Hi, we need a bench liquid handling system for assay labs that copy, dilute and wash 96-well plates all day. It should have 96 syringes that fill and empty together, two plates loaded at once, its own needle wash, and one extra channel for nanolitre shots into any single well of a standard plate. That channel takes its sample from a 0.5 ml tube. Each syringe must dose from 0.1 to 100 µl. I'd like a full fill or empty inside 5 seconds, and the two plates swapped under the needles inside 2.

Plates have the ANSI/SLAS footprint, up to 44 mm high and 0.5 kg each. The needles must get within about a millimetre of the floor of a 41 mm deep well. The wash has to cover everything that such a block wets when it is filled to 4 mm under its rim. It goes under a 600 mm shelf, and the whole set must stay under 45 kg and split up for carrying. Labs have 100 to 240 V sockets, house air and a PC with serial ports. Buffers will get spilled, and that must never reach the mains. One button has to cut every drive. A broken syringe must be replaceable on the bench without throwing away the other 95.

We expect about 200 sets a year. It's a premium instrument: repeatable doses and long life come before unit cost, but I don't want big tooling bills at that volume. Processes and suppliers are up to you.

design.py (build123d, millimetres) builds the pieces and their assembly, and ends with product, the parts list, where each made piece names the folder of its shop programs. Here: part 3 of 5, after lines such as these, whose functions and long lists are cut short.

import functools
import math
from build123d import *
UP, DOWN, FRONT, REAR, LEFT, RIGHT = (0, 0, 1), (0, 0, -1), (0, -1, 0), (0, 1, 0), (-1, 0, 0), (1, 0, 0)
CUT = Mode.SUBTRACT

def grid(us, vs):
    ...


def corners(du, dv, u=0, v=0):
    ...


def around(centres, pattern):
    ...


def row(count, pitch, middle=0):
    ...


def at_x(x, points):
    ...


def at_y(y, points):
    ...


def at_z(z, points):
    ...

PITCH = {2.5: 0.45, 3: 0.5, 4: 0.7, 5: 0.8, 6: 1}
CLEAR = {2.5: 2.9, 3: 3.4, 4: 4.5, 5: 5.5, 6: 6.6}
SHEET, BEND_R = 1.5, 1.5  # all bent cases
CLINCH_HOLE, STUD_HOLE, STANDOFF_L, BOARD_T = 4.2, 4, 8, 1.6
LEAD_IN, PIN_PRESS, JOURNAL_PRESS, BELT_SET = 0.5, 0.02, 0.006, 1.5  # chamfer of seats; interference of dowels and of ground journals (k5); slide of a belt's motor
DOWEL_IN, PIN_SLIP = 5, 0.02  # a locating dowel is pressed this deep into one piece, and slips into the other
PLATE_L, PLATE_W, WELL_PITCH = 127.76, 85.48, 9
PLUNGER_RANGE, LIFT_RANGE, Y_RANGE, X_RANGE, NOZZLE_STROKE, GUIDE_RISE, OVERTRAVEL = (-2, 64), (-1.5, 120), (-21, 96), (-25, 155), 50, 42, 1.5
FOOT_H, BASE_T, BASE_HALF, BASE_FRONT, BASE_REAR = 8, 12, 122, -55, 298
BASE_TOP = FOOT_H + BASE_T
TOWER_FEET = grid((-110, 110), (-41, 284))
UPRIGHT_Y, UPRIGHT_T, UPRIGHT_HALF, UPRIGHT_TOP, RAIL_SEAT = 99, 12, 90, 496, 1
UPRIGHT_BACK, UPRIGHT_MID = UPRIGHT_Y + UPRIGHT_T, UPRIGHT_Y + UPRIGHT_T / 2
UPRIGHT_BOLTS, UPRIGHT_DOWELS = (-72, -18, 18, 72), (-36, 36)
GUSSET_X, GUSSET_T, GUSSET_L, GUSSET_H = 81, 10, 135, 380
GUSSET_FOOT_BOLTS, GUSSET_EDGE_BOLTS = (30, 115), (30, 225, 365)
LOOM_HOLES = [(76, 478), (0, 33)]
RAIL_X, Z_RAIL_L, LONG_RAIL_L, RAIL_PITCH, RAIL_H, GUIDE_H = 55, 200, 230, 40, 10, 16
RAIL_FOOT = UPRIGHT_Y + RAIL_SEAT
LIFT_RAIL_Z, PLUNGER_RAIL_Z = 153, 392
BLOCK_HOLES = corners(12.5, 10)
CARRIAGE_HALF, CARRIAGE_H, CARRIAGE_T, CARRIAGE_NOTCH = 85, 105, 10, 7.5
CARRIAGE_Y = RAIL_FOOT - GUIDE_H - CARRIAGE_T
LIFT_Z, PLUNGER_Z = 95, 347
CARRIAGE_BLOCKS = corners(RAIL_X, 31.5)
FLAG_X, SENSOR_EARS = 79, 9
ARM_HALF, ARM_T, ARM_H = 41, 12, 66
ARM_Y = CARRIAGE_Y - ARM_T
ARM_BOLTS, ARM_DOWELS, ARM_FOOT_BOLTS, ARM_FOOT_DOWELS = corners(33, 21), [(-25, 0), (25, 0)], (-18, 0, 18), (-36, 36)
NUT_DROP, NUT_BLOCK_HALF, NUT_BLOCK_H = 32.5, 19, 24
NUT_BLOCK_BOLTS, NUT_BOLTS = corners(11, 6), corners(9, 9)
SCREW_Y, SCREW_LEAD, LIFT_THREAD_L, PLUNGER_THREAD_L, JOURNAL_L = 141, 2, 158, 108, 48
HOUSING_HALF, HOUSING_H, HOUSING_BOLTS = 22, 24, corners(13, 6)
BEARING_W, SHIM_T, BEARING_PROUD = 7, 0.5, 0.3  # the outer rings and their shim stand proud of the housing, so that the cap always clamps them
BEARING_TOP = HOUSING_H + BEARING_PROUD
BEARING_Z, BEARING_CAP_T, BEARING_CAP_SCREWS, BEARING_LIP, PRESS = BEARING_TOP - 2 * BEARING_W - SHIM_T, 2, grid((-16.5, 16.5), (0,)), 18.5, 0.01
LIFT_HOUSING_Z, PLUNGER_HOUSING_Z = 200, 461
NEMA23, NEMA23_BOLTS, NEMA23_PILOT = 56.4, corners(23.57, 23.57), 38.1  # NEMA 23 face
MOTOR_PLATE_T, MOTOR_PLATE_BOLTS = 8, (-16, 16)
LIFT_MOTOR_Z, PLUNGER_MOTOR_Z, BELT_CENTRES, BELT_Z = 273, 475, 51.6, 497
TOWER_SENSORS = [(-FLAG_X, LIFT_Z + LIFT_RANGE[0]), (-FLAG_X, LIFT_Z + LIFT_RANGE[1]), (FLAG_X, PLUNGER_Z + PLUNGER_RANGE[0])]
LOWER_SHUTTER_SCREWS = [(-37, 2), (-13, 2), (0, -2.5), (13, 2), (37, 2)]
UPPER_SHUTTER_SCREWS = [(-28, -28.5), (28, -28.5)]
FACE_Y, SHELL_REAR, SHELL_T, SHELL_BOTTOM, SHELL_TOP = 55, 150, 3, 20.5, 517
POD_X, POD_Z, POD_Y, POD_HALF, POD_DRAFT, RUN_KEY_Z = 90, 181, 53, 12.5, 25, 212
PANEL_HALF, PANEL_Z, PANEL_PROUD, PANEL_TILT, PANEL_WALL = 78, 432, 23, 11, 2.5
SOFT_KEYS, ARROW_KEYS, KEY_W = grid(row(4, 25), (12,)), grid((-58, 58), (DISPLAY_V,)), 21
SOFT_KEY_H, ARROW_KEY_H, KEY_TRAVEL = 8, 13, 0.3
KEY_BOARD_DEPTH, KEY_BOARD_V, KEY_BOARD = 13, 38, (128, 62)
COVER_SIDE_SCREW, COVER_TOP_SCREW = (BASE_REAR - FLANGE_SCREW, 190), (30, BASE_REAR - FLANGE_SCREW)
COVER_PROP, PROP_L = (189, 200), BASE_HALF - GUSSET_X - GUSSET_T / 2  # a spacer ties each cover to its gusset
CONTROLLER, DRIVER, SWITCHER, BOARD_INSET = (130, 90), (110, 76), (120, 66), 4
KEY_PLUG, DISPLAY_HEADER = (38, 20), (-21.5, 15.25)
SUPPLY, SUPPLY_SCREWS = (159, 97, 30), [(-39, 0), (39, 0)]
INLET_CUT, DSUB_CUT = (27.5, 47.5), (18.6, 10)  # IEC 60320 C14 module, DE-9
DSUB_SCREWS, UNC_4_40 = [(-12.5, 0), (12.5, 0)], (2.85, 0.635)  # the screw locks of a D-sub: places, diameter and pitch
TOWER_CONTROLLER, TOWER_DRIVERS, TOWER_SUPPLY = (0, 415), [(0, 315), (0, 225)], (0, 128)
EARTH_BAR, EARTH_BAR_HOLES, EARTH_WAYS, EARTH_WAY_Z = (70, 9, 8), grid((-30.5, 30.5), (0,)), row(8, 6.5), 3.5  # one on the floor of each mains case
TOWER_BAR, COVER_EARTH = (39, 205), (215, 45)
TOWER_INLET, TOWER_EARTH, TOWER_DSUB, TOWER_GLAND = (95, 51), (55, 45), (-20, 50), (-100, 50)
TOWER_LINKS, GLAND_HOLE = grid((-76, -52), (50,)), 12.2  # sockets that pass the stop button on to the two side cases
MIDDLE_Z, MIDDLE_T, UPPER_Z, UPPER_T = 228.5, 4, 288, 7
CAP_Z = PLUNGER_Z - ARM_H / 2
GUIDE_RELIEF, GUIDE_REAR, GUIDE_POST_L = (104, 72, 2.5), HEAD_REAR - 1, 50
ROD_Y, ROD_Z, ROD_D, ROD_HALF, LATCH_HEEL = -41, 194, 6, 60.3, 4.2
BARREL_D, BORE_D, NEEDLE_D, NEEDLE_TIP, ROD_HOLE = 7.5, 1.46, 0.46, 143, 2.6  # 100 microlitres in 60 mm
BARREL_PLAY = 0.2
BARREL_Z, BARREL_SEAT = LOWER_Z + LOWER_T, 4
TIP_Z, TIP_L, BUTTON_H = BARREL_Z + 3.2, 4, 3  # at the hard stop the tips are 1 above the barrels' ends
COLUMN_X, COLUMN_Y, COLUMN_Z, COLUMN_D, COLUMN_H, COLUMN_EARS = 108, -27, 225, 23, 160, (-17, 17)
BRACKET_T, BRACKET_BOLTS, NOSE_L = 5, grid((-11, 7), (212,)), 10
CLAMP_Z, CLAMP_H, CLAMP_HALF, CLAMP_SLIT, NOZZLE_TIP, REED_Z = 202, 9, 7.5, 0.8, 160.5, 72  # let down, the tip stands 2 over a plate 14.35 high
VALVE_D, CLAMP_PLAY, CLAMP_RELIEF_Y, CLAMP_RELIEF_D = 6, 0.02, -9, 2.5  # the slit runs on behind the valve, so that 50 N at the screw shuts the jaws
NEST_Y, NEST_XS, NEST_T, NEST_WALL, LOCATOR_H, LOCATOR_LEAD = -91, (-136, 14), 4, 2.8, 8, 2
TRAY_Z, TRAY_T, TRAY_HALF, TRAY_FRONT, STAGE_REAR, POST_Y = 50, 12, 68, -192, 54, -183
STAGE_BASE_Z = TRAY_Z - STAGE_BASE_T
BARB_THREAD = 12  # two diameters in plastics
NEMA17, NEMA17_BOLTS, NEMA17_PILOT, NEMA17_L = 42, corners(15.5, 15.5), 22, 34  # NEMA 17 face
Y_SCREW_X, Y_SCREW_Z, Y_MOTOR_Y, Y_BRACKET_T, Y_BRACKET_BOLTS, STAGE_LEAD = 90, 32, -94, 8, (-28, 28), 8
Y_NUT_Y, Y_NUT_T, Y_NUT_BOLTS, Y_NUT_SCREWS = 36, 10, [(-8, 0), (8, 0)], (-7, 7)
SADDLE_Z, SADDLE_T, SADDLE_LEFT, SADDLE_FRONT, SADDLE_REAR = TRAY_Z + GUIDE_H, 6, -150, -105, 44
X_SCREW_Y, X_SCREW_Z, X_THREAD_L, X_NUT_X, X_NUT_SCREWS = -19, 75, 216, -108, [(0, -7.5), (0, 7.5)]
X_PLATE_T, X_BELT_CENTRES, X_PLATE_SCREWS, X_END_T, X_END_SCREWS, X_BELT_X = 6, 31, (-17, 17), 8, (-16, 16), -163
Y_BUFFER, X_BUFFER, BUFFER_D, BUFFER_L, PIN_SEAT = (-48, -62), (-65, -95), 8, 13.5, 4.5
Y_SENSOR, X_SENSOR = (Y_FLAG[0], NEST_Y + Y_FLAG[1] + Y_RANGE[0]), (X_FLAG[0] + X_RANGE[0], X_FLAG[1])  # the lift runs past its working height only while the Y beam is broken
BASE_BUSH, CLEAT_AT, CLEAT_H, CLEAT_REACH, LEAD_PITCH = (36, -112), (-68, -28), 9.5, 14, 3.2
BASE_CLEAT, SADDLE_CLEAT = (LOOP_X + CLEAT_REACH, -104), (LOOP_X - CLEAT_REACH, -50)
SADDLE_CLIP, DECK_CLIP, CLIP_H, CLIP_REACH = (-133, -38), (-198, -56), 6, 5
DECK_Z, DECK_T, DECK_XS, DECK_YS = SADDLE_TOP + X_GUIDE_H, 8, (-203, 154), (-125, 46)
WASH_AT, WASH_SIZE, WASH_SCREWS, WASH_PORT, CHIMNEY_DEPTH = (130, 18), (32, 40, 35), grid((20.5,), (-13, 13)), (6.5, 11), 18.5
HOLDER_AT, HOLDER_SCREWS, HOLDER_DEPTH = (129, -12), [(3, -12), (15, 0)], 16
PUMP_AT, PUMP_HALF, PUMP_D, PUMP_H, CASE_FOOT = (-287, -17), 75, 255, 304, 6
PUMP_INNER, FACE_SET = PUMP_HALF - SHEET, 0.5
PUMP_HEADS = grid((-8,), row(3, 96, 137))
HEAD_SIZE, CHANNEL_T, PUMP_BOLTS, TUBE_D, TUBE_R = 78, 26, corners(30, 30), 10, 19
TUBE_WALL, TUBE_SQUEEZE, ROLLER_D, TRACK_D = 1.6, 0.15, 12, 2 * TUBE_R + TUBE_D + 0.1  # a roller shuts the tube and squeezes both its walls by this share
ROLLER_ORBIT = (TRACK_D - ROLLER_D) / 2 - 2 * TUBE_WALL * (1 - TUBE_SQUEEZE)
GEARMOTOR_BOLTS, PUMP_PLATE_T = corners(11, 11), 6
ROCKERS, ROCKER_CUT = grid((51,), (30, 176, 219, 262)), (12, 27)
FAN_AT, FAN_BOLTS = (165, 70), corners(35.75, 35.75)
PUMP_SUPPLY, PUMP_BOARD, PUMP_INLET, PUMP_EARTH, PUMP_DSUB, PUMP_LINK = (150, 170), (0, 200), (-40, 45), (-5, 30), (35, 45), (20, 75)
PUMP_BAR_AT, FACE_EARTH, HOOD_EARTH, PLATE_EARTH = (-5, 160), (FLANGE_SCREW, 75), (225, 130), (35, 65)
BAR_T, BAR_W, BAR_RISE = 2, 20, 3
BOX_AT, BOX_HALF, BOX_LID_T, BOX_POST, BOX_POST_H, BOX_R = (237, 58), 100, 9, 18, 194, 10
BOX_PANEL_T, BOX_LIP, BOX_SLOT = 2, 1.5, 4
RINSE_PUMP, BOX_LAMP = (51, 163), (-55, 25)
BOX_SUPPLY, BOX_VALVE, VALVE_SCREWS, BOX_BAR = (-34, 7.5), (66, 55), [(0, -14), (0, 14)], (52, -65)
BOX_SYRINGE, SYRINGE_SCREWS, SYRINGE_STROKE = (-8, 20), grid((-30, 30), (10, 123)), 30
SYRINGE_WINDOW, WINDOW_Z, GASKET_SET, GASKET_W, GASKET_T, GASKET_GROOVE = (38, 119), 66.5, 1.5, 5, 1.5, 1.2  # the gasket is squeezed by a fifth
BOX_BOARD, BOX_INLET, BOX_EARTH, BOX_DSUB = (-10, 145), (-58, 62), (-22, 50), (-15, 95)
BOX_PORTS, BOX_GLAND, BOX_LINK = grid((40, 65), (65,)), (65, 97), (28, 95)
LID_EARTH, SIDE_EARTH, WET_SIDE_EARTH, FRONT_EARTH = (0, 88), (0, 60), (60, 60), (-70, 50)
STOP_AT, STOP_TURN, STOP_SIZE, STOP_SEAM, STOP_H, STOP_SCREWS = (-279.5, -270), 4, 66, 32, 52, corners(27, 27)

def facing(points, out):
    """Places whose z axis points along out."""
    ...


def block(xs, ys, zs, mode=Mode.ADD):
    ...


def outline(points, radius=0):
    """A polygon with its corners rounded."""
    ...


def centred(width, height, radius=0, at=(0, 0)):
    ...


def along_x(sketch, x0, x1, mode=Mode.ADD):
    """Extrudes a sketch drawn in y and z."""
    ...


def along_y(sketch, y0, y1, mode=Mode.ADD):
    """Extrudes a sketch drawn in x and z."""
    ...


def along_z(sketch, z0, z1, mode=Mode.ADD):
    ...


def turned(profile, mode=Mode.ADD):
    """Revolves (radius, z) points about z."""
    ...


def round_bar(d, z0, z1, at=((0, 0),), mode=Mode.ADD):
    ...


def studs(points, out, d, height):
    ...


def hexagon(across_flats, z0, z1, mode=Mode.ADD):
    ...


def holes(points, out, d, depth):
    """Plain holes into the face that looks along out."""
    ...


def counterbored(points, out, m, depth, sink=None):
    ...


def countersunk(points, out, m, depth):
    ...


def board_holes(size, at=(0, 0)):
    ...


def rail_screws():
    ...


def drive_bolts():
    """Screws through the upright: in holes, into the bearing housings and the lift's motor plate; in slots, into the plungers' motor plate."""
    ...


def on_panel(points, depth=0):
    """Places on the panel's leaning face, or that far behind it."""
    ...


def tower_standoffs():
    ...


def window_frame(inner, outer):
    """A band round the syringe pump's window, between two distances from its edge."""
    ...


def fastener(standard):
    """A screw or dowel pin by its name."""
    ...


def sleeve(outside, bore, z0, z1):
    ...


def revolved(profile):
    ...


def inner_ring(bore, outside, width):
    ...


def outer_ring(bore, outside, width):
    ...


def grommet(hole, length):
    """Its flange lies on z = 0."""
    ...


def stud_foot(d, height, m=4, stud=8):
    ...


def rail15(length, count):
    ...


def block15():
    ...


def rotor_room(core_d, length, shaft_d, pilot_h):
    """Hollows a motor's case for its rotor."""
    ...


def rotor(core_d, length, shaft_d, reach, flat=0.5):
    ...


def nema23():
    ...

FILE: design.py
def nema17(shaft_d):
    with BuildPart() as motor:
        block((-NEMA17 / 2, NEMA17 / 2), (-NEMA17 / 2, NEMA17 / 2), (-NEMA17_L, 0))
        chamfer(motor.edges().filter_by(Axis.Z), 3.5)
        round_bar(NEMA17_PILOT, 0, 2)
        block((-NEMA17 / 2 - 6, -NEMA17 / 2), (-6, 6), (2 - NEMA17_L, 10 - NEMA17_L))  # socket
        holes(at_z(0, NEMA17_BOLTS), UP, 3, 5)
        rotor_room(22, NEMA17_L, shaft_d, 2)
    return motor.part


def lead_screw(length):
    """Its thread is drawn plain"""
    seat = (8 + JOURNAL_PRESS) / 2
    with BuildPart() as screw:
        turned([(0, -length), (5, -length), (6, 1 - length), (6, BEARING_Z), (seat, BEARING_Z), (seat, HOUSING_H - 2), (4, HOUSING_H - 2), (4, 30), (3, 30), (3, JOURNAL_L), (0, JOURNAL_L)])
        block((2.5, 4), (-4, 4), (JOURNAL_L - 8, JOURNAL_L), CUT)
    return screw.part


def preload_nut():
    with BuildPart() as nut:
        turned([(4, 0), (6, 0), (6, 0.5), (7, 0.5), (7, 5), (4, 5)])
        block((-6, 6), (-7, 7), (0, 5), Mode.INTERSECT)
    return nut.part


def flange_nut(flange_d, flange_t, body_d, length, bore, bolts, hole):
    with BuildPart() as nut:
        turned([(bore / 2, -flange_t), (flange_d / 2, -flange_t), (flange_d / 2, 0), (body_d / 2, 0), (body_d / 2, length), (bore / 2, length)])
        holes(at_z(0, bolts), UP, hole, flange_t)
    return nut.part


def x_screw():
    """Its thread is drawn plain"""
    end, seat = -X_THREAD_L, (4 + JOURNAL_PRESS) / 2
    with BuildPart() as screw:
        turned([(0, end - 4), (seat, end - 4), (seat, end), (2.7, end), (2.7, end + 1), (4, end + 1), (4, -1), (2.7, -1), (2.7, 0), (seat, 0), (seat, 4), (2, 4), (2, 22.5), (0, 22.5)])
        block((1.6, 3), (-3, 3), (15, 23), CUT)
    return screw.part


def x_nut():
    with BuildPart() as nut:
        block((-12, 12), (-11, 11), (-6.5, DECK_Z - X_SCREW_Z))
        holes([(12, 0, 0)], RIGHT, 8.04, 24)
        holes(at_z(DECK_Z - X_SCREW_Z, X_NUT_SCREWS), UP, 3, 8)
    return nut.part


def pulley(d, width, hub_d, hub_l, bore, m):
    """A toothed pulley, drawn plain at its tooth tips, with the middle of the belt at z = 0"""
    r, half = d / 2, width / 2
    with BuildPart() as wheel:
        turned([(bore / 2, -half - 1), (r + 1.65, -half - 1), (r + 1.65, -half), (r, -half), (r, half), (r + 1.65, half), (r + 1.65, half + 1), (bore / 2, half + 1)])
        round_bar(hub_d, half + 1, half + 1 + hub_l)
        round_bar(bore, -half, half + 1 + hub_l, mode=CUT)
        holes([(hub_d / 2, 0, half + 1 + hub_l / 2)], RIGHT, m, hub_d / 2)
    return wheel.part


def belt(d1, d2, centres, width, t):
    """Round a wheel at the origin and another at x = centres."""
    def loop(r1, r2):
        lean = math.asin((r1 - r2) / centres)
        s, c = math.sin(lean), math.cos(lean)
        with BuildSketch() as sketch:
            with BuildLine():
                Line((r1 * s, -r1 * c), (centres + r2 * s, -r2 * c))
                ThreePointArc((centres + r2 * s, -r2 * c), (centres + r2, 0), (centres + r2 * s, r2 * c))
                Line((centres + r2 * s, r2 * c), (r1 * s, r1 * c))
                ThreePointArc((r1 * s, r1 * c), (-r1, 0), (r1 * s, -r1 * c))
            make_face()
        return sketch.sketch

    with BuildPart() as part:
        along_z(loop(d1 / 2 + t, d2 / 2 + t), -width / 2, width / 2)
        along_z(loop(d1 / 2, d2 / 2), -width / 2, width / 2, CUT)
    return part.part


def coupling():
    with BuildPart() as part:
        turned([(3, 0), (9.5, 0), (9.5, 25), (3.175, 25), (3.175, 13.5), (3, 13.5)])
        for k, z in enumerate(row(4, 2, 12.5)):
            block((-10, 10), ((-1) ** k * 10, (-1) ** k * -4.5), (z - 0.3, z + 0.3), CUT)
    return part.part


def slot_switch():
    with BuildPart() as switch:
        block((-6.5, 6.5), (-12, 12), (0, 2))
        for side in (-1, 1):
            block((side * 2.5, side * 6.5), (-3, 3), (0, 8.5))
        holes(at_z(2, grid((0,), (-SENSOR_EARS, SENSOR_EARS))), UP, 3.2, 2)
    return switch.part


def spacer(length):
    with BuildPart() as part:
        hexagon(8, 0, length)
        round_bar(4, -8, 0)
        holes([(0, 0, length)], UP, 4, 10)
    return part.part


def barrel():
    """Its upper end is bevelled for the plates, and its mouth flared for the plunger's tip."""
    top, r = UPPER_Z + BARREL_SEAT - BARREL_PLAY - BARREL_Z, BARREL_D / 2
    return revolved([(NEEDLE_D / 2, -4), (1.5, -4), (1.5, 0), (r, 0), (r, top - 0.4), (r - 0.4, top), (ROD_HOLE / 2 + 0.2, top), (BORE_D / 2, top - 1.5), (BORE_D / 2, 0), (NEEDLE_D / 2, 0)])


def plunger():
    top = CAP_Z - TIP_Z
    return revolved([(0, 1), (0.35, 1), (0.35, TIP_L), (0.65, TIP_L), (0.65, top - BUTTON_H), (2.5, top - BUTTON_H), (2.5, top), (0, top)])


def plunger_tip():
    return revolved([(0, 0), (BORE_D / 2 - 0.2, 0), (BORE_D / 2, 0.4), (BORE_D / 2, TIP_L), (0.35, TIP_L), (0.35, 1), (0, 1)])


def shoulder_screw():
    length = GUIDE_POST_L
    with BuildPart() as screw:
        turned([(0, -4), (2, -4), (2, 0), (2.49, 0), (2.49, length), (4, length), (4, length + 4), (3.5, length + 4.5), (0, length + 4.5)])
        hexagon(3, length + 2, length + 4.5, CUT)
    return screw.part


def air_cylinder():
    return revolved([(2.03, -NOSE_L), (4, -NOSE_L), (4, 0), (6, 0), (6, 90), (1.9, 90), (1.9, 98), (1, 98), (1, 75), (5, 75), (5, 75 - 6 - NOZZLE_STROKE), (2.03, 75 - 6 - NOZZLE_STROKE)])


def air_rod():
    end = CLAMP_Z + CLAMP_H - 6 - COLUMN_Z
    return revolved([(0, end), (2, end), (2, 69), (4.97, 69), (4.97, 75), (0, 75)])


def reed_switch():
    with BuildPart() as switch:
        round_bar(13, -3, 3)
        block((-2, 2), (5, 8.6), (-9, 9))
        round_bar(12, -9, 9, mode=CUT)
    return switch.part


def nozzle_valve():
    tip = NOZZLE_TIP - CLAMP_Z
    return revolved([(0.15, tip), (0.5, tip), (0.5, -4), (VALVE_D / 2, -2), (VALVE_D / 2, CLAMP_H + 2), (0.8, CLAMP_H + 2), (0.8, CLAMP_H + 5), (0.15, CLAMP_H + 5)])


def barb(length, d=6, bore=3.5, thread_l=BARB_THREAD, collar=(9, 2.5)):
    r = bore / 2 + 1.25
    with BuildPart() as part:
        turned([(0, 0), (r, 0), (r, length - 4), (r + 0.7, length - 4), (r - 0.2, length), (0, length)])
        round_bar(d, -thread_l, 0)
        hexagon(collar[0], 0, collar[1])
        round_bar(bore, -thread_l, length, mode=CUT)
    return part.part


def reservoir():
    with BuildPart() as tub:
        along_z(centred(PLATE_L, PLATE_W, 2), 0, 3)
        along_z(centred(PLATE_L - 1, PLATE_W - 5, 3), 0, 28)
        along_z(centred(PLATE_L - 12, PLATE_W - 10, 2), 11, 28, CUT)
        ridges = [(x + dx, z) for x in row(12, WELL_PITCH)[::-1] for dx, z in ((4.3, 11), (0.5, 2), (-0.5, 2), (-4.3, 11))]
        along_y(outline([(ridges[0][0], 12), *ridges, (ridges[-1][0], 12)][::-1]), 5 - PLATE_W / 2, PLATE_W / 2 - 5, CUT)
    return tub.part


def snap_barbs(half, length, wall):
    """The sprung catches of a panel part, behind a wall of that thickness."""
    for side in (-1, 1):
        along_y(outline([(side * (half - 0.5), -wall), (side * (half + 0.6), -wall), (side * half, -wall - 4), (side * (half - 0.5), -wall - 4)][::-side]), -length / 2, length / 2)


def run_switch():
    with BuildPart() as switch:
        along_z(centred(21, 27, 1), 0, 3)
        along_z(centred(17.2, 23.2, 3), -14, 0)
        along_z(centred(15.2, 20.2, 0.5), 0.5, 3, CUT)
        block((-3, 3), (-5, 5), (-17, -14))  # terminals
        snap_barbs(8.6, 8, SHELL_T)
    return switch.part


def run_key():
    with BuildPart() as key:
        along_z(centred(15, 20, 0.5), 0.5, 4.5)
    return key.part

def rocker_switch():
    with BuildPart() as switch:
        along_z(centred(15, 30, 1), 0, 2)
        along_z(centred(ROCKER_CUT[0] - 0.2, ROCKER_CUT[1] - 0.2, 0.6), -16, 0)
        along_x(outline([(-10, 2), (10, 2), (10, 6), (0, 3.4), (-10, 2.8)]), -4.5, 4.5)
        block((-2.4, 2.4), (-6, 6), (-22, -16))  # terminals
        snap_barbs(ROCKER_CUT[0] / 2 - 0.1, 8, SHEET)
    return switch.part


def mains_inlet(wall):
    with BuildPart() as inlet:
        along_z(centred(31, 51, 2), 0, 2.5)
        along_z(centred(INLET_CUT[0] - 0.2, INLET_CUT[1] - 0.2, 1.2), -26, 0)
        along_z(outline([(-12, -20), (12, -20), (12, -9), (8, -4), (-8, -4), (-12, -9)]), -15, 2.5, CUT)  # IEC 60320 C14
        for x, y in ((-7, -14), (7, -14), (0, -10)):
            block((x - 1, x + 1), (y - 2, y + 2), (-15, -2))
        block((-11, 11), (-2, 6), (2.5, 3.2))  # fuse drawer
        along_x(outline([(9, 2.5), (21, 2.5), (21, 6), (9, 3.5)]), -9, 9)  # power switch
        snap_barbs(INLET_CUT[0] / 2 - 0.1, 12, wall)
    return inlet.part


def serial_socket():
    with BuildPart() as socket:
        along_z(centred(31, 12.5, 1), -2, 0)
        along_z(outline([(-7.5, -4), (7.5, -4), (8.7, 4), (-8.7, 4)], 2), -9, 6)  # DE-9
        round_bar(5.5, -5, 0, DSUB_SCREWS)
        holes(at_z(0, DSUB_SCREWS), UP, UNC_4_40[0], 5)
    return socket.part


def earth_lug():
    with BuildPart() as lug:
        round_bar(8, 0, 0.8)
        block((-2, 2), (0, 9), (0, 0.8))
        block((-2, 2), (8, 15), (0, 4))
        round_bar(4.3, 0, 0.8, mode=CUT)
    return lug.part


def earth_bar():
    """One wire a way; the wires run along y."""
    length, width, height = EARTH_BAR
    with BuildPart() as bar:
        along_z(centred(length, width), 0, height)
        round_bar(5.5, height, height + 2.5, grid(EARTH_WAYS, (0,)))
        block((EARTH_WAYS[0] - 3, EARTH_WAYS[-1] + 3), (-0.4, 0.4), (height + 1.5, height + 2.5), CUT)
        holes(at_y(width / 2, grid(EARTH_WAYS, (EARTH_WAY_Z,))), REAR, 3.5, width)
        holes(at_z(0, EARTH_BAR_HOLES), DOWN, CLEAR[4], height)
    return bar.part


def rocker_boot():
    """Stretched by 6% over the rocker of the 24 V lead, it keeps spills off its terminals; both leads leave by its far end."""
    width, height = ROCKER_CUT[0] - 1, ROCKER_CUT[1] - 1.6
    with BuildPart() as boot:
        along_z(centred(width + 3.2, height + 3.2, 1.6), -30, -9)
        along_z(centred(width, height, 0.6), -29, -9, CUT)
        along_z(centred(5.4, 12.4, 2.6), -30, -29, CUT)
    return boot.part


def supply():
    length, width, height = SUPPLY
    with BuildPart() as unit:
        block((-length / 2, length / 2), (-width / 2, width / 2), (0, height))
        block((-length / 2, 14 - length / 2), (2 - width / 2, width / 2 - 2), (16, height), CUT)  # terminal strip
        holes(at_z(0, SUPPLY_SCREWS), DOWN, 3, 6)
    return unit.part


def display():
    with BuildPart() as module:
        block((-44, 44), (-17, 17), (2.5, KEY_BOARD_DEPTH - PANEL_WALL - 0.6))
        along_z(centred(41, 2.5, at=DISPLAY_HEADER), 0, 2.5)
        round_bar(3, 0, 2.5, corners(41, 14)[::2])
    return module.part


def tactile_switch():
    with BuildPart() as switch:
        block((-3, 3), (-3, 3), (0, 3.5))
        round_bar(3.55, 1 - KEY_TRAVEL, 3.5, mode=CUT)
    return switch.part


def pump_tube():
    with BuildPart() as tube:
        with BuildLine(Plane.XY.offset(CHANNEL_T / 2)) as path:
            Line((-60, TUBE_R), (0, TUBE_R))
            ThreePointArc((0, TUBE_R), (TUBE_R, 0), (0, -TUBE_R))
            Line((0, -TUBE_R), (-60, -TUBE_R))
        with BuildSketch(Plane(origin=(-60, TUBE_R, CHANNEL_T / 2), z_dir=RIGHT)):
            Circle(TUBE_D / 2)
            Circle(TUBE_D / 2 - TUBE_WALL, mode=CUT)
        sweep(path=path.line)
    return tube.part


def pump_channel():
    with BuildPart() as housing:
        along_z(centred(HEAD_SIZE, HEAD_SIZE, 9), 0, CHANNEL_T)
        chamfer(housing.edges().filter_by(Plane.XY), 1.2)
        round_bar(TRACK_D, 5, CHANNEL_T - 5, mode=CUT)
        holes(at_x(-HEAD_SIZE / 2, grid((-TUBE_R, TUBE_R), (CHANNEL_T / 2,))), LEFT, TUBE_D, HEAD_SIZE / 2 - 6)
        round_bar(14.1, 0, CHANNEL_T, mode=CUT)
        round_bar(4.4, 0, CHANNEL_T, PUMP_BOLTS, CUT)
        turned([(12, CHANNEL_T), (13, CHANNEL_T - 1.5), (22, CHANNEL_T - 1.5), (23, CHANNEL_T)], CUT)
        for x in (-30, 30):
            along_z(centred(9, 40, 1, (x, 0)), CHANNEL_T - 0.6, CHANNEL_T, CUT)
    return housing.part


def pump_housing():
    with BuildPart() as housing:
        channel = pump_channel()
        with Locations((0, 0, 0), (0, 0, CHANNEL_T)):
            add(channel)
    return housing.part


def pump_rotor():
    with BuildPart() as part:
        round_bar(14, 0, 2 * CHANNEL_T)
        round_bar(8.3, 0, 2 * CHANNEL_T + BAR_RISE + BAR_T + 0.5)
        block((-5, 5), (-1, 1), (2 * CHANNEL_T + BAR_RISE, 2 * CHANNEL_T + 10), CUT)
        for k in range(2):
            z = k * CHANNEL_T
            round_bar(42, z + 5.1, z + 7.5)
            round_bar(42, z + CHANNEL_T - 7.5, z + CHANNEL_T - 5.1)
            round_bar(ROLLER_D, z + 7, z + CHANNEL_T - 7, [(ROLLER_ORBIT * math.cos(a), ROLLER_ORBIT * math.sin(a)) for a in (math.radians(60 * k + 120 * n) for n in range(3))])
        round_bar(8.04, 0, 12, mode=CUT)
        block((3.02, 5), (-4, 4), (0, 12))  # the flat that drives it
    return part.part


def gearmotor():
    with BuildPart() as motor:
        turned([(0, -112), (20, -112), (21, -111), (21, -41), (20.5, -40.5), (21, -40), (21, 0), (10, 0), (10, 3), (0, 3)])
        block((-8, 8), (-3, 3), (-117, -112))  # terminals
        holes(at_z(0, GEARMOTOR_BOLTS), UP, 3, 7)
        rotor_room(18, 36, 8, 3)
    return motor.part


def fan():
    with BuildPart() as part:
        along_z(centred(80, 80, 4), 0, 25)
        round_bar(76, 0, 25, mode=CUT)
        round_bar(32, 1, 24)
        block((-39, 39), (-1.5, 1.5), (22, 25))
        block((-1.5, 1.5), (-39, 39), (22, 25))
        with Locations(*(Rot(0, 0, 360 / 7 * k) * Pos(25, 0, 11) * Rot(35, 0, 0) for k in range(7))):
            Box(22, 18, 1.2)
        round_bar(4.4, 0, 25, FAN_BOLTS, CUT)
    return part.part


def filter_guard():
    with BuildPart() as guard:
        along_z(centred(86, 86, 4), 0, 6)
        with Locations(*at_z(3, [p for p in grid(row(5, 14), row(5, 14)) if min(map(abs, p)) < 27])):
            Box(11, 11, 6, mode=CUT)
        round_bar(4.4, 0, 6, FAN_BOLTS, CUT)
    return guard.part


def wire_guard():
    with BuildPart() as guard:
        for d in (76, 56, 36):
            round_bar(d, 0, 1.6)
            round_bar(d - 3.2, 0, 1.6, mode=CUT)
        with Locations(Pos(0, 0, 0.8) * Rot(0, 0, 45), Pos(0, 0, 0.8) * Rot(0, 0, -45)):
            Box(100, 1.6, 1.6)
        round_bar(8, 0, 1.6, FAN_BOLTS)
        round_bar(4.4, 0, 1.6, FAN_BOLTS, CUT)
    return guard.part


RINSE_SCREWS, RINSE_PORT_Z = [(-9.5, -9.5), (9.5, 9.5)], 25.5


def rinse_pump():
    t = BOX_PANEL_T
    with BuildPart() as pump:
        turned([(0, -80), (21, -80), (21, -t - 4), (24, -t - 4), (24, -t), (20, -t), (20, 18), (0, 18)])
        holes(at_z(18, RINSE_SCREWS), UP, 3, 9)
    return pump.part


def rinse_head():
    with BuildPart() as head:
        round_bar(41, 18, 33)
        round_bar(10, 21, 30, mode=CUT)
        for out in (RIGHT, FRONT):
            port = (20.5 * out[0], 20.5 * out[1], RINSE_PORT_Z)
            holes([port], out, 6, 20)
        round_bar(CLEAR[3], 18, 33, RINSE_SCREWS, CUT)
    return head.part


def rinse_cap():
    with BuildPart() as cap:
        round_bar(40, 33, 37)
        countersunk(at_z(37, RINSE_SCREWS), UP, 3, 4)
        holes(at_z(37, grid(row(3, 14), (0,))), UP, 2.5, 3)
    return cap.part


def lamp():
    with BuildPart() as part:
        turned([(0, -16), (4, -16), (4, 0), (6, 0), (6, 2), (3.5, 3), (2, 5), (0, 5.5)])
        snap_barbs(3.9, 2, BOX_PANEL_T)
    return part.part


def air_valve():
    with BuildPart() as valve:
        block((-9, 9), (-19, 19), (0, 3))
        block((-9, 9), (-9, 9), (0, 22))
        round_bar(17, 22, 50)
        studs(at_x(9, grid((-4, 4), (14,))), RIGHT, 4, 6)
        studs(at_x(-9, grid((-4.5, 4.5), (14,))), LEFT, 7, 9)  # throttles, for the down and the up stroke
        holes(at_z(3, VALVE_SCREWS), UP, CLEAR[3], 3)
    return valve.part


RAM_Z, RAM_H, SYRINGE_Y, SYRINGE_PORT_Z, RELIEF_L = 40, 12, -14, 112, 34


def syringe_pump():
    """The drive's case behind its mounting flange, whose face is at y = 0; the valve and the glass stand before it."""
    with BuildPart() as pump:
        block((-22, 22), (0, 80), (0, 127))
        along_y(centred(68, 141, 3, (0, WINDOW_Z)), 0, 5)
        along_y(window_frame(GASKET_SET - 0.1, GASKET_SET + GASKET_W + 1.9), 0, GASKET_GROOVE, CUT)
        block((-12, 12), (SYRINGE_Y - 12, 0), (100, 124))
        studs([(-12, SYRINGE_Y, SYRINGE_PORT_Z)], LEFT, 6, 6)  # inlet
        holes([(12, SYRINGE_Y, SYRINGE_PORT_Z)], RIGHT, 6, 7)  # outlet
        round_bar(9, RAM_Z + RAM_H + 6, 100, [(0, SYRINGE_Y)])
        round_bar(3.26, RAM_Z, 99.5, [(0, SYRINGE_Y)], CUT)
        block((-6, 6), (0, 12), (RAM_Z - SYRINGE_STROKE, RAM_Z + RAM_H), CUT)
        holes(at_y(0, SYRINGE_SCREWS), FRONT, 3, 5)
    return pump.part


def syringe_ram():
    with BuildPart() as ram:
        block((-5.95, 5.95), (SYRINGE_Y - 6, 11.95), (RAM_Z, RAM_Z + RAM_H))
        round_bar(3.2, RAM_Z, 99, [(0, SYRINGE_Y)])
    return ram.part


def relief_valve():
    """The line runs straight through it; what it lets off leaves by the side nipple."""
    with BuildPart() as valve:
        turned([(0.4, -6), (3, -6), (3, 0), (7, 0), (7, RELIEF_L - 6), (3, RELIEF_L - 6), (3, RELIEF_L), (0.4, RELIEF_L)])
        studs([(0, -6, RELIEF_L / 2)], FRONT, 4, 4)
    return valve.part


def air_bulkhead():
    with BuildPart() as part:
        round_bar(12, -12, 6)
        hexagon(14, 0, 4)
        round_bar(4.1, -12, 6, mode=CUT)
    return part.part


def stop_half(z0, z1, hollow):
    along_z(centred(STOP_SIZE, STOP_SIZE, 6), z0, z1)
    along_z(centred(STOP_SIZE - 6, 42, 3), *hollow, CUT)
    along_z(centred(42, STOP_SIZE - 6, 3), *hollow, CUT)


def stop_base():
    with BuildPart() as base:
        stop_half(0, STOP_SEAM, (3, STOP_SEAM))
        holes(at_z(STOP_SEAM, STOP_SCREWS), UP, 3, 12)
        holes([(0, -STOP_SIZE / 2, 17)], FRONT, 23, 1)  # knock-out
        studs([(0, 1 - STOP_SIZE / 2, 17)], FRONT, 19, 0.8)
        holes([(0, STOP_SIZE / 2, 17)], REAR, GLAND_HOLE, 3)
    return base.part


def stop_lid():
    with BuildPart() as lid:
        stop_half(STOP_SEAM, STOP_H, (STOP_SEAM, STOP_H - 3))
        chamfer(lid.edges().group_by(Axis.Z)[-1], 0.8)
        block((-24, STOP_SIZE / 2), (-19, 19), (STOP_H - 0.6, STOP_H), CUT)
        round_bar(22.3, STOP_SEAM, STOP_H, mode=CUT)  # 22 mm hole of IEC 60947-5-1
        counterbored(at_z(STOP_H, STOP_SCREWS), UP, 3, STOP_H - STOP_SEAM, 4)
    return lid.part


def stop_switch():
    top = STOP_H - 0.6
    with BuildPart() as switch:
        turned([(0, 14), (10, 14), (10, 36), (11, 36), (11, top), (14.5, top), (14.5, top + 6), (8, top + 6), (8, top), (0, top)])
    return switch.part


def stop_button():
    foot = STOP_H - 0.6
    with BuildPart() as button:
        turned([(0, foot), (8, foot), (8, foot + 10), (15, foot + 10), (18.5, foot + 13), (19, foot + 17), (17.5, foot + 19), (9, foot + 20.5), (0, foot + 21)])
        with Locations((0, 0, foot + 13)), PolarLocations(19.6, 18):
            Cylinder(1.5, 8, mode=CUT)
    return button.part


# ---------------------------------------------------------------- the list of copies
PIECES, PLACES, BODIES = {}, {}, {}
AL, AL_SHEET, STEEL, STAINLESS = "aluminium 6061-T6", "aluminium 5052-H32", "steel DC01", "stainless steel 303"
ANODISED, BRONZE, SHELL_GREY, CASE_GREY, BEIGE = "#b4b7b6 anodised aluminium", "#54463c anodised aluminium", "#d4d2cb paint", "#dcdad5 paint", "#bf9f6e paint"
CLEAR_TUBE, SILICONE, GREEN_TUBE, WHITE, BLACK, BOARD_GREEN = "#e9e6df plastic", "#ddd0b0 plastic", "#14a39a plastic", "#eeeee8 plastic", "black plastic", "#1d6b3a plastic"


def copies(name, shape, places, body="frame"):
    places = places if isinstance(places, list) else [places]
    for k, place in enumerate(places):
        PLACES.setdefault(name, []).append(place)
        BODIES.setdefault(body if isinstance(body, str) else body[k], []).append(f"{name}-{len(PLACES[name])}")
    return [place * shape for place in places]


def made(name, material, finish, places, body="frame", **more):
    folder = name.lower().replace(" ", "_")
    PIECES[name] = {"folder": folder, "material": material, "finish": finish, **more}
    return copies(name, globals()["make_" + folder](), places, body)


def bought(name, what, shape, places, body="frame", **more):
    PIECES[name] = {"bought": what, **more}
    return copies(name, shape, places, body)


def screws(name, standard, places, body="frame", **more):
    return bought(name, standard, fastener(standard), places, body, **more)


def thread(m, start, end, male=False, pitch=None):
    return {"male": male, "d": m, "pitch": pitch or PITCH[m], "from": start, "to": end}


def threads(m, points, z0, z1):
    return [thread(m, (x, y, z0), (x, y, z1)) for x, y in points]


def within(frames, places):
    return [frame * place for frame in (frames if isinstance(frames, list) else [frames]) for place in places]


def each(*names):
    """The copies of these pieces; a name with a number is that copy."""
    return [copy for name in names for copy in ([f"{name}-{k + 1}" for k in range(len(PLACES[name]))] if name in PLACES else [name])]


def place_of(copy):
    name, _, number = copy.rpartition("-")
    return PLACES[name][int(number) - 1]


def put(*names, way=None, travel=40):
    return {"put": each(*names), **({"from": way, "travel": travel} if way else {})}


def drive_in(*names, back=False, travel=25):
    """Steps for screws and the like: each comes along its own axis."""
    ways = {}
    for copy in each(*names):
        axis = Plane(place_of(copy)).z_dir * (-1 if back else 1)
        ways.setdefault(tuple(round(v, 4) + 0 for v in axis), []).append(copy)
    return [{"put": group, "from": way, "travel": travel} for way, group in ways.items()]


def group(name, *steps):
    return {"group": name, "steps": in_turn(*steps)}


def in_turn(*steps):
    return [step for item in steps for step in (item if isinstance(item, list) else [item])]


def members(unit):
    """All the copies of a group."""
    return [copy for step in unit["steps"] for copy in (members(step) if "group" in step else step["put"]) if not copy.startswith("@")]


def joined(kind, names, others):
    """Joins each copy to its partner; one partner may serve several in a row."""
    first, second = each(*names), each(*others)
    return [[copy, second[k * len(second) // len(first)], kind] for k, copy in enumerate(first)]


def placed(place, *points):
    return [tuple((place * Pos(*point)).position) for point in points]


def carried(items):
    """Points with the body that carries each; a name among them changes the body."""
    body, run = "frame", []
    for item in items:
        if isinstance(item, str):
            body = item
        else:
            run.append((body, Vector(item)))
    steps = [b - a for (_, a), (_, b) in zip(run, run[1:])]
    return run, [step.normalized() for step in steps], [step.length for step in steps]


def strand(d, finish, through):
    return {"d": d, "finish": finish, "through": [[on, [round(v, 1) for v in p], [round(v, 3) for v in way]] for on, p, way in through]}


def cable(d, finish, *points):
    """A loose run, smooth through its points."""
    run, ways, lengths = carried(points)
    bends = [ways[0], *((a * lb + b * la).normalized() for a, b, la, lb in zip(ways, ways[1:], lengths, lengths[1:])), ways[-1]]
    level = lambda way: Vector(way.X, way.Y).normalized()
    return strand(d, finish, [(on, p, level(way) if p.Z < d / 2 + 0.5 else way) for (on, p), way in zip(run, bends)])


def loom(d, finish, *corners, radius=None):
    """Straight runs between corners, which are rounded to four diameters."""
    run, ways, lengths = carried(corners)
    wants = [0, *((radius or 4 * d) * math.tan(math.radians(a.get_angle(b)) / 2) for a, b in zip(ways, ways[1:])), 0]
    fits = [min(1, length / (a + b + 1e-9)) for length, a, b in zip(lengths, wants, wants[1:])]
    through = [(*run[0], ways[0])]
    for k in range(1, len(run)):
        (on, corner), cut = run[k], wants[k] * min(fits[k - 1:k + 1])
        for way, side in zip(ways[k - 1:k + 1], (-1, 1)):
            if (corner + way * side * cut - through[-1][1]).length > 2:
                through.append((on, corner + way * side * cut, way))
    return strand(d, finish, through)


def spliced(first, second):
    """One lead from two runs; between them it rolls in a loop."""
    return {**first, "through": first["through"] + second["through"]}


def twin(finish, *corners, d=1.6):
    """Feed and return, side by side."""
    beside = lambda side: [p if isinstance(p, str) else tuple(Vector(p) + Vector(1, 1, 1) * side * 0.38 * d) for p in corners]
    return [loom(d, finish, *beside(1), radius=7 * d), loom(d, BLACK, *beside(-1), radius=7 * d)]


def coil(centre, radius, normal, turns, start, pitch):
    """Points of a hank of tube, wound about normal from an angle."""
    plane, points = Plane(centre, Vector(REAR).cross(Vector(normal)), normal), []
    for k in range(round(8 * turns) + 1):
        angle, r = math.radians(start + 45 * k), radius * (1 + 0.09 * math.sin(0.3 * k))
        points.append(tuple(plane.from_local_coords((r * math.cos(angle), r * math.sin(angle), pitch * (turns / 2 - k / 8)))))
    return points


def tie(centre, radius, normal, angle, finish, body="frame"):
    """A cable tie round a hank, and its head."""
    place = Plane(centre, Vector(REAR).cross(Vector(normal)), normal).location * Rot(0, 0, angle) * Pos(radius)
    band = cable(2.4, finish, body, *placed(place, *((radius / 4.5 * math.cos(k * math.pi / 4), 0.2 * k, radius / 4 * math.sin(k * math.pi / 4)) for k in range(10))))
    return [band, loom(5, finish, body, *placed(place, (-2.5, 0.4, radius / 4 + 1.5), (2.5, 0.4, radius / 4 + 1.5)))]


if __name__ == "__main__":
    STEEL_PART, RAIL_STEEL, A2 = {"material": "hardened shaft steel", "finish": "steel"}, {"material": "stainless steel 420", "finish": "stainless steel"}, {"material": "stainless steel 304", "finish": "stainless steel"}
    RUBBER = {"material": "rubber", "finish": "black rubber"}
    Z_AXES, Z_SCREWS = ["lift", "plunger"], ["lift screw", "plunger screw"]
    twice = lambda bodies, count: [body for body in bodies for _ in range(count)]
    carriages = [Pos(0, CARRIAGE_Y, LIFT_Z), Pos(0, CARRIAGE_Y, PLUNGER_Z) * Rot(0, 180, 0)]
    arms = [Pos(0, ARM_Y, z) for z in (LIFT_Z, PLUNGER_Z)]
    nut_blocks = [Pos(0, SCREW_Y, z - NUT_BLOCK_H / 2) for z in (LIFT_Z - NUT_DROP, PLUNGER_Z + NUT_DROP)]
    housings = [Pos(0, SCREW_Y, z) for z in (LIFT_HOUSING_Z, PLUNGER_HOUSING_Z)]
    z_motors = [Pos(0, SCREW_Y, LIFT_MOTOR_Z) * Rot(0, 180, 0), Pos(-BELT_CENTRES, SCREW_Y, PLUNGER_MOTOR_Z)]
    z_bearings = within(housings, [Pos(0, 0, BEARING_Z), Pos(0, 0, BEARING_Z + BEARING_W + SHIM_T)])
    large_pulley, small_pulley = Pos(0, SCREW_Y, BELT_Z), Pos(-BELT_CENTRES, SCREW_Y, BELT_Z) * Rot(180, 0, 0)
    stage, saddle, deck = Pos(0, 0, TRAY_Z), Pos(0, NEST_Y, SADDLE_Z), Pos(0, NEST_Y, DECK_Z)
    switches = facing(at_y(UPRIGHT_Y, TOWER_SENSORS), FRONT) + [stage * Pos(*Y_SENSOR), saddle * Pos(*X_SENSOR, SADDLE_T) * Rot(0, 0, 90)]
    switch_bodies = ["frame"] * 3 + ["lift", "saddle"]
    panel = Pos(0, FACE_Y, PANEL_Z)
    key_board = panel * on_panel([(0, KEY_BOARD_V)], KEY_BOARD_DEPTH + BOARD_T)[0]
    key_switches = within(panel, on_panel(SOFT_KEYS + ARROW_KEYS, KEY_BOARD_DEPTH))
    KEYS, TACTILE = [f"key {k + 1}" for k in range(len(key_switches))], "tactile switch 6 x 6 x 7, 12 V 50 mA, with return spring"
    run_keys = facing(at_y(POD_Y, grid((-POD_X, POD_X), (RUN_KEY_Z,))), FRONT)
    z_rails = lambda z: facing(at_y(RAIL_FOOT, grid((-RAIL_X, RAIL_X), (z,))), FRONT)
    z_blocks = lambda z: facing(at_y(RAIL_FOOT, around([(0, z)], CARRIAGE_BLOCKS)), FRONT)
    latch = Pos(0, ROD_Y, ROD_Z)
    column, clamp = Pos(COLUMN_X, COLUMN_Y, COLUMN_Z), Pos(COLUMN_X, COLUMN_Y, CLAMP_Z)
    y_motor, = facing([(Y_SCREW_X, Y_MOTOR_Y, Y_SCREW_Z)], REAR)
    y_nut, = facing([(Y_SCREW_X, NEST_Y + Y_NUT_Y - Y_NUT_T / 2, Y_SCREW_Z)], REAR)
    x_axis = Pos(SADDLE_LEFT, NEST_Y + X_SCREW_Y, X_SCREW_Z)
    x_screw_at, x_motor = within(x_axis, facing([(0, 0, 0), (0, 0, -X_BELT_CENTRES)], LEFT))
    x_pulleys = [at * Pos(0, 0, SADDLE_LEFT - X_BELT_X) for at in (x_screw_at, x_motor)]
    x_bearings = [x_screw_at, x_screw_at * Pos(0, 0, -X_THREAD_L - 4)]
    nests = [deck * Pos(x, 0, DECK_T) for x in NEST_XS]
    post_foot = Pos(0, POST_Y, -LIFT_RANGE[0])  # it meets the bench at the lift's lower stop
    buffers = [saddle * Pos(*Y_BUFFER), deck * Pos(*X_BUFFER)]
    cleats = [Pos(*CLEAT_AT, STAGE_BASE_Z), Pos(*BASE_CLEAT, STAGE_BASE_Z), saddle * Pos(*SADDLE_CLEAT) * Rot(0, 0, 180)]
    clips = [saddle * Pos(*SADDLE_CLIP, SADDLE_T), deck * Pos(*DECK_CLIP) * Rot(0, 180, 0)]
    wash, holder, basin = deck * Pos(*WASH_AT, DECK_T), deck * Pos(*HOLDER_AT, DECK_T), Pos(0, 0, TRAY_Z + TRAY_T)
    pump = Pos(*PUMP_AT, CASE_FOOT)
    pump_face, pump_back = pump * Pos(0, FACE_SET + SHEET), pump * Pos(0, PUMP_D - FACE_SET - SHEET)
    heads = within(pump_face, facing(at_y(-SHEET, PUMP_HEADS), FRONT))
    channels = within(heads, [Pos(0, 0, 0), Pos(0, 0, CHANNEL_T)])
    gearmotors = within(pump_face, facing(at_y(PUMP_PLATE_T, PUMP_HEADS), FRONT))
    rotors = ["drain pump", "fill pump 2", "fill pump 1"]
    fan_at, = within(pump, facing(at_x(PUMP_INNER, [FAN_AT]), LEFT))
    box = Pos(*BOX_AT, CASE_FOOT)
    box_inside = BOX_HALF - BOX_LIP - 0.1 - BOX_PANEL_T
    box_front, box_back = box * Pos(0, -box_inside - BOX_PANEL_T, BOX_LID_T), box * Pos(0, box_inside, BOX_LID_T)
    rinse, = within(box_front, facing(at_y(0, [RINSE_PUMP]), FRONT))
    box_sides = [box * Rot(0, 0, turn) * Pos(0, box_inside, BOX_LID_T) for turn in (90, -90)]
    syringe = box_sides[1] * Pos(BOX_SYRINGE[0], 0, BOX_SYRINGE[1]) * Rot(0, 0, 180)
    relief, = within(syringe, facing([(12, SYRINGE_Y, SYRINGE_PORT_Z)], RIGHT))
    stop = Pos(*STOP_AT) * Rot(0, 0, STOP_TURN)
    tower_back = Pos(0, BASE_REAR)
    backs = [(tower_back, SHEET), (pump_back, SHEET), (box_back, BOX_PANEL_T)]
    outside = lambda points, more=0: [back * facing(at_y(t + more, [p]), REAR)[0] for (back, t), p in zip(backs, points)]
    inside = lambda points, more=0: [back * facing(at_y(-more, [p]), FRONT)[0] for (back, t), p in zip(backs, points)]
    on_standoffs = lambda k, points: within(backs[k][0], facing(at_y(backs[k][1] - STANDOFF_L, points), FRONT))
    standoffs = on_standoffs(0, tower_standoffs()) + on_standoffs(1, board_holes(SWITCHER, PUMP_BOARD)) + on_standoffs(2, board_holes(SWITCHER, BOX_BOARD))
    heat_bars = within(tower_back, facing(at_y(0, TOWER_DRIVERS), FRONT))
    inlets, dsubs, earths = (TOWER_INLET, PUMP_INLET, BOX_INLET), (TOWER_DSUB, PUMP_DSUB, BOX_DSUB), (TOWER_EARTH, PUMP_EARTH, BOX_EARTH)
    links = [(backs[k][0] * Pos(u, 0, v), backs[k][1]) for k, points in enumerate((TOWER_LINKS, [PUMP_LINK], [BOX_LINK])) for u, v in points]
    link_sockets = [at * facing([(0, t, 0)], REAR)[0] for at, t in links]
    # Earth points, masked from the coat: z leads into the case from the inner face, and the lug lies along y. The box's posts are bonded by their screws, whose seats are masked too
    earth_point = lambda at, inward, lug: Plane(at, Vector(lug).cross(Vector(inward)), inward).location
    EARTHED = ["Rear panel", "Pump back", "Box back", "Pump face", "Pump cover", "Left rear cover", "Right rear cover", "Box side", "Box wet side", "Box front", "Box top", "Pump plate"]
    sheet_earths = inside(earths) + [
        pump_face * earth_point((PUMP_INNER - SHEET, *FACE_EARTH), LEFT, REAR), pump * earth_point((PUMP_INNER, *HOOD_EARTH), LEFT, UP),
        earth_point((-BASE_HALF, *COVER_EARTH), RIGHT, UP), earth_point((BASE_HALF, *COVER_EARTH), LEFT, UP),
        *(side * earth_point(at_y(0, [at])[0], FRONT, UP) for side, at in zip(box_sides, (SIDE_EARTH, WET_SIDE_EARTH))), box_front * earth_point(at_y(BOX_PANEL_T, [FRONT_EARTH])[0], REAR, UP)]
    plate_earths = [box * earth_point((*LID_EARTH, BOX_LID_T + BOX_POST_H), DOWN, RIGHT), pump_face * earth_point(at_y(PUMP_PLATE_T, [PLATE_EARTH])[0], REAR, UP)]
    # The earth bars are bolted metal to metal on the base, the pump chassis and the box floor
    earth_bars = [Pos(*TOWER_BAR, BASE_TOP), pump * Pos(*PUMP_BAR_AT, SHEET), box * Pos(*BOX_BAR, BOX_LID_T)]
    bar_holes = lambda bars, z: within(bars, facing(at_z(z, EARTH_BAR_HOLES), UP))
    supplies = [tower_back * facing(at_y(0, [TOWER_SUPPLY]), FRONT)[0] * Rot(0, 0, 180), pump * facing(at_x(-PUMP_INNER, [PUMP_SUPPLY]), RIGHT)[0] * Rot(0, 0, 90), box * Pos(*BOX_SUPPLY, BOX_LID_T) * Rot(0, 0, -90)]
    under_supply = lambda k, t: [supplies[k] * Pos(x, y, -t) * Rot(180, 0, 0) for x, y in SUPPLY_SCREWS]
    side_screws = lambda half, points: facing(at_x(-half, points), LEFT) + facing(at_x(half, points), RIGHT)
    left_prop, right_prop = side_screws(BASE_HALF + SHEET, [COVER_PROP])
    side_nuts = lambda half, points: facing(at_x(-half, points), RIGHT) + facing(at_x(half, points), LEFT)
    spacer_of = lambda length: {"material": "brass C360", "finish": "nickel", "threads": [thread(4, (0, 0, 0), (0, 0, -8), True), thread(4, (0, 0, length), (0, 0, length - 10))]}
    top_screws = grid((-COVER_TOP_SCREW[0], COVER_TOP_SCREW[0]), COVER_TOP_SCREW[1:])
    MGN15, MGN9 = "MGN15C stainless ball rail, 200 long, with two blocks", "MGN9C stainless ball rail, 275 long, tapped, with two blocks"
    MGN15_LONG, STEPPER23 = "MGN15C stainless ball rail, 230 long, with two blocks", "NEMA 23 stepper motor 24 V 2 A 0.9 N m"
    Z_SET, X_SET = "lead screw set Tr12x2, journals turned, anti-backlash bronze nut", "lead screw set Tr8x8, journals turned, anti-backlash nut"
    Y_SET, STEPPER17 = "NEMA 17 stepper motor 24 V 1.2 A 0.25 N m with lead screw Tr8x8 and nut", "NEMA 17 stepper motor 24 V 1.2 A 0.25 N m"
    BARREL, PLUNGER = "gas-tight syringe barrel 100 ul with cemented needle", "syringe plunger 100 ul with PTFE tip"
    PUMP_HEAD, GEARMOTOR = "peristaltic pump head, two channels, three rollers, with 6.4 x 1.6 tubes", "geared DC motor 24 V 20 W, 15:1, 200 rpm, 0.6 N m"
    CYLINDER, RINSE_UNIT = "air cylinder 10 x 50, magnetic piston, spring return, non-rotating rod", "micro gear pump 24 V 10 W"
    STOP_BOX, STOP_KEY = "one-hole control station 68 x 68", "emergency stop button 22 mm, latching, 3 NC 6 A"
    INLET, LOCK_NUT = "mains inlet IEC C14 with switch and fuse 250 V 3 A", "ISO4035 M12x1.5"
    SYRINGE_UNIT = "syringe pump module with stepper motor 24 V 20 W, 30 mm stroke, three-way valve and 250 ul syringe"
    BARB = {"material": "PP", "finish": WHITE, "threads": [thread(6, (0, 0, 0), (0, 0, -BARB_THREAD), True)]}
    SCREW_STEEL = {"material": STAINLESS, "finish": "stainless steel", "threads": [thread(8, (0, 0, 30), (0, 0, 22), True, 1)]}

    assembly = Compound(children=[
        # tower frame
        *made("Base", AL, ANODISED, Pos(0, 0, FOOT_H)),  # Base
        *bought("Tower foot", "rubber foot 24 x 8 with M4 stud", stud_foot(24, FOOT_H), [Pos(x, y, FOOT_H) for x, y in TOWER_FEET], **RUBBER, threads=[thread(4, (0, 0, 0), (0, 0, 8), True)]),  # Tower foot
        *made("Upright", AL, ANODISED, Pos(0, UPRIGHT_Y)),  # Upright
        *bought("Loom bush", "rubber cable grommet for a 14 mm hole", grommet(14, UPRIGHT_T), facing(at_y(UPRIGHT_BACK, LOOM_HOLES), REAR), **RUBBER),  # Loom bush
        *made("Gusset", AL, ANODISED, [Pos(x, UPRIGHT_BACK, BASE_TOP) for x in (-GUSSET_X, GUSSET_X)]),  # Gusset
        *screws("Base dowel", "ISO2338 5x16", facing(at_z(BASE_TOP - 8, grid(UPRIGHT_DOWELS, (UPRIGHT_MID,))), UP)),  # Base dowel
        *screws("Upright bolt", "ISO4762 M6x16", facing(at_z(FOOT_H + 6.5, grid(UPRIGHT_BOLTS, (UPRIGHT_MID,))), DOWN)),  # Upright bolt
        *screws("Gusset foot bolt", "ISO4762 M5x16", facing(at_z(FOOT_H + 5.5, grid((-GUSSET_X, GUSSET_X), [UPRIGHT_BACK + y for y in GUSSET_FOOT_BOLTS])), DOWN)),  # Gusset foot bolt
        *screws("Gusset bolt", "ISO4762 M5x16", facing(at_y(UPRIGHT_Y + 5.5, grid((-GUSSET_X, GUSSET_X), [BASE_TOP + z for z in GUSSET_EDGE_BOLTS])), FRONT)),  # Gusset bolt
        # lift and plunger drives
        *bought("Lift rail", MGN15_LONG, rail15(LONG_RAIL_L, 6), z_rails(LIFT_RAIL_Z), grams=240, **RAIL_STEEL),  # Lift rail
        *bought("Lift block", MGN15_LONG, block15(), z_blocks(LIFT_Z), "lift", grams=59, threads=threads(3, BLOCK_HOLES, GUIDE_H, GUIDE_H - 4), **RAIL_STEEL),  # Lift block
        *bought("Z rail", MGN15, rail15(Z_RAIL_L, 5), z_rails(PLUNGER_RAIL_Z), grams=210, **RAIL_STEEL),  # Z rail
        *bought("Z block", MGN15, block15(), z_blocks(PLUNGER_Z), "plunger", grams=59, threads=threads(3, BLOCK_HOLES, GUIDE_H, GUIDE_H - 4), **RAIL_STEEL),  # Z block
        *screws("Z rail screw", "ISO4762 M3x12", facing(at_y(RAIL_FOOT - 5.5, rail_screws()), FRONT)),  # Z rail screw
        *made("Carriage", AL, ANODISED, carriages, Z_AXES),  # Carriage
        *screws("Z block screw", "ISO4762 M3x8", within(carriages, facing(at_y(5.5, around(CARRIAGE_BLOCKS, BLOCK_HOLES)), FRONT)), twice(Z_AXES, 16)),  # Z block screw
        *screws("Carriage flag", "ISO2338 3x16", within(carriages, facing([(-FLAG_X, CARRIAGE_T - 6, 0)], REAR)), Z_AXES),  # Carriage flag

        *screws("Carriage dowel", "ISO2338 4x10", within(carriages, facing(at_y(DOWEL_IN, ARM_DOWELS), FRONT)), twice(Z_AXES, 2)),  # Carriage dowel
        *made("Nut block", AL, ANODISED, nut_blocks, Z_AXES),  # Nut block
        *screws("Nut block screw", "ISO4762 M4x14", within(carriages, facing(at_y(4.5, around([(0, -NUT_DROP)], NUT_BLOCK_BOLTS)), FRONT)), twice(Z_AXES, 4)),  # Nut block screw
        *bought("Lead screw", Z_SET, lead_screw(LIFT_THREAD_L), housings[0], Z_SCREWS[0], grams=135, **SCREW_STEEL),  # Lead screw
        *bought("Short lead screw", Z_SET, lead_screw(PLUNGER_THREAD_L), housings[1], Z_SCREWS[1], grams=100, **SCREW_STEEL),  # Short lead screw
        *bought("Lead nut", Z_SET, flange_nut(34, 5, 17.96, NUT_BLOCK_H, 12.04, NUT_BOLTS, CLEAR[3]), nut_blocks, Z_AXES, material="phosphor bronze", finish="bronze", grams=62),  # Lead nut
        *screws("Lead nut screw", "ISO4762 M3x12", within(nut_blocks, facing(at_z(-5, NUT_BOLTS), DOWN)), twice(Z_AXES, 4)),  # Lead nut screw
        *made("Bearing housing", AL, ANODISED, housings),  # Bearing housing
        *bought("Z bearing outer", "BEARING 608", outer_ring(8, 22, BEARING_W), z_bearings),  # Z bearing outer
        *bought("Z bearing inner", "BEARING 608", inner_ring(8, 22, BEARING_W), z_bearings, twice(Z_SCREWS, 2)),  # Z bearing inner
        *bought("Bearing shim", "shim ring DIN 988, 16 x 22 x 0.5", sleeve(21.9, 16, 0, SHIM_T), within(housings, [Pos(0, 0, BEARING_Z + BEARING_W)]), material="spring steel", finish="steel"),  # Bearing shim
        *made("Bearing cap", "stainless steel 304", "stainless steel", within(housings, [Pos(0, 0, BEARING_TOP)])),  # Bearing cap
        *screws("Bearing cap screw", "ISO7380 M3x8", within(housings, facing(at_z(BEARING_TOP + BEARING_CAP_T, BEARING_CAP_SCREWS), UP))),  # Bearing cap screw
        *bought("Preload nut", "bearing lock nut M8x1, self-locking", preload_nut(), within(housings, [Pos(0, 0, BEARING_TOP)]), Z_SCREWS, material="steel C45", finish="blackened steel", threads=[thread(8, (0, 0, 0), (0, 0, 5), pitch=1)]),  # Preload nut
        *screws("Housing screw", "ISO4762 M4x16", facing(at_y(UPRIGHT_Y + 4.5, drive_bolts()[0][:-2]), FRONT)),  # Housing screw
        *made("Motor plate", AL, ANODISED, [z_motors[0] * Rot(0, 180, 0) * Pos(0, 0, -MOTOR_PLATE_T), z_motors[1]]),  # Motor plate
        *screws("Motor plate screw", "ISO4762 M4x16", facing(at_y(UPRIGHT_Y + 4.5, drive_bolts()[0][-2:] + drive_bolts()[1]), FRONT)),  # Motor plate screw
        *bought("Z motor", STEPPER23, nema23(), z_motors, material=STEEL, finish="black paint", grams=520),  # Z motor
        *bought("Z rotor", STEPPER23, rotor(30, 56, 6.35, 24), z_motors, ["lift screw", "plunger motor"], grams=180, **STEEL_PART),  # Z rotor
        *screws("Z motor screw", "ISO4762 M4x12", within(z_motors, facing(at_z(-5, NEMA23_BOLTS), DOWN))),  # Z motor screw
        *bought("Coupling", "slit beam coupling 19 x 25, clamp hubs 6 and 6.35", coupling(), housings[0] * Pos(0, 0, 35), "lift screw", material=AL, finish="aluminium", grams=16),  # Coupling
        *bought("Large pulley", "pulley 3GT 40 teeth, bore 6", pulley(37.4, 10, 20, 7, 6, 4), large_pulley, "plunger screw", material=AL, finish="aluminium", threads=[thread(4, (10, 0, 9.5), (3, 0, 9.5))]),  # Large pulley
        *bought("Small pulley", "pulley 3GT 20 teeth, bore 6.35", pulley(18.4, 10, 18, 7, 6.35, 4), small_pulley, "plunger motor", material=AL, finish="aluminium", threads=[thread(4, (9, 0, 9.5), (3.2, 0, 9.5))]),  # Small pulley
        *screws("Pulley screw", "ISO4026 M4x6", [large_pulley * facing([(8.5, 0, 9.5)], RIGHT)[0], small_pulley * facing([(8.675, 0, 9.5)], RIGHT)[0]], ["plunger screw", "plunger motor"]),  # Pulley screw
        *bought("Plunger belt", "toothed belt 3GT 195 x 9", belt(37.4, 18.4, BELT_CENTRES, 9, 1.4), large_pulley * Rot(0, 0, 180), **RUBBER),  # Plunger belt
        *bought("Home switch", "slotted optical switch 5 V", slot_switch(), switches, switch_bodies, material="PC", finish=BLACK, grams=3),  # Home switch
        *screws("Switch screw", "ISO7380 M3x8", within(switches, [Pos(0, y, 2) for y in (-SENSOR_EARS, SENSOR_EARS)]), twice(switch_bodies, 2)),  # Switch screw
        *made("Arm bracket", AL, BRONZE, arms, Z_AXES),  # Arm bracket
        *screws("Arm bolt", "ISO4762 M5x20", within(arms, facing(at_y(ARM_T + CARRIAGE_T, ARM_BOLTS), REAR)), twice(Z_AXES, 4)),  # Arm bolt
        *screws("Arm foot bolt", "ISO4762 M5x16", within(arms, facing(at_z(-ARM_H / 2 - 7.5, grid(ARM_FOOT_BOLTS, (ARM_T / 2,))), DOWN)), twice(Z_AXES, 3)),  # Arm foot bolt
        *screws("Arm foot dowel", "ISO2338 4x10", within(arms, facing(at_z(-ARM_H / 2 - DOWEL_IN, grid(ARM_FOOT_DOWELS, (ARM_T / 2,))), UP)), twice(Z_AXES, 2)),  # Arm foot dowel
        *made("Lower shutter", AL_SHEET, "#8f9192 anodised aluminium", arms[0], "lift"),  # Lower shutter
        *made("Upper shutter", AL_SHEET, "#c3c8cb anodised aluminium", arms[1], "plunger"),  # Upper shutter
        *screws("Lower shutter screw", "ISO7380 M3x6", within(arms[0], facing(at_y(-SHEET, LOWER_SHUTTER_SCREWS), FRONT)), "lift", finish="blackened steel"),  # Lower shutter screw
        *screws("Upper shutter screw", "ISO7380 M3x6", within(arms[1], facing(at_y(-SHEET, UPPER_SHUTTER_SCREWS), FRONT)), "plunger", finish="blackened steel"),  # Upper shutter screw
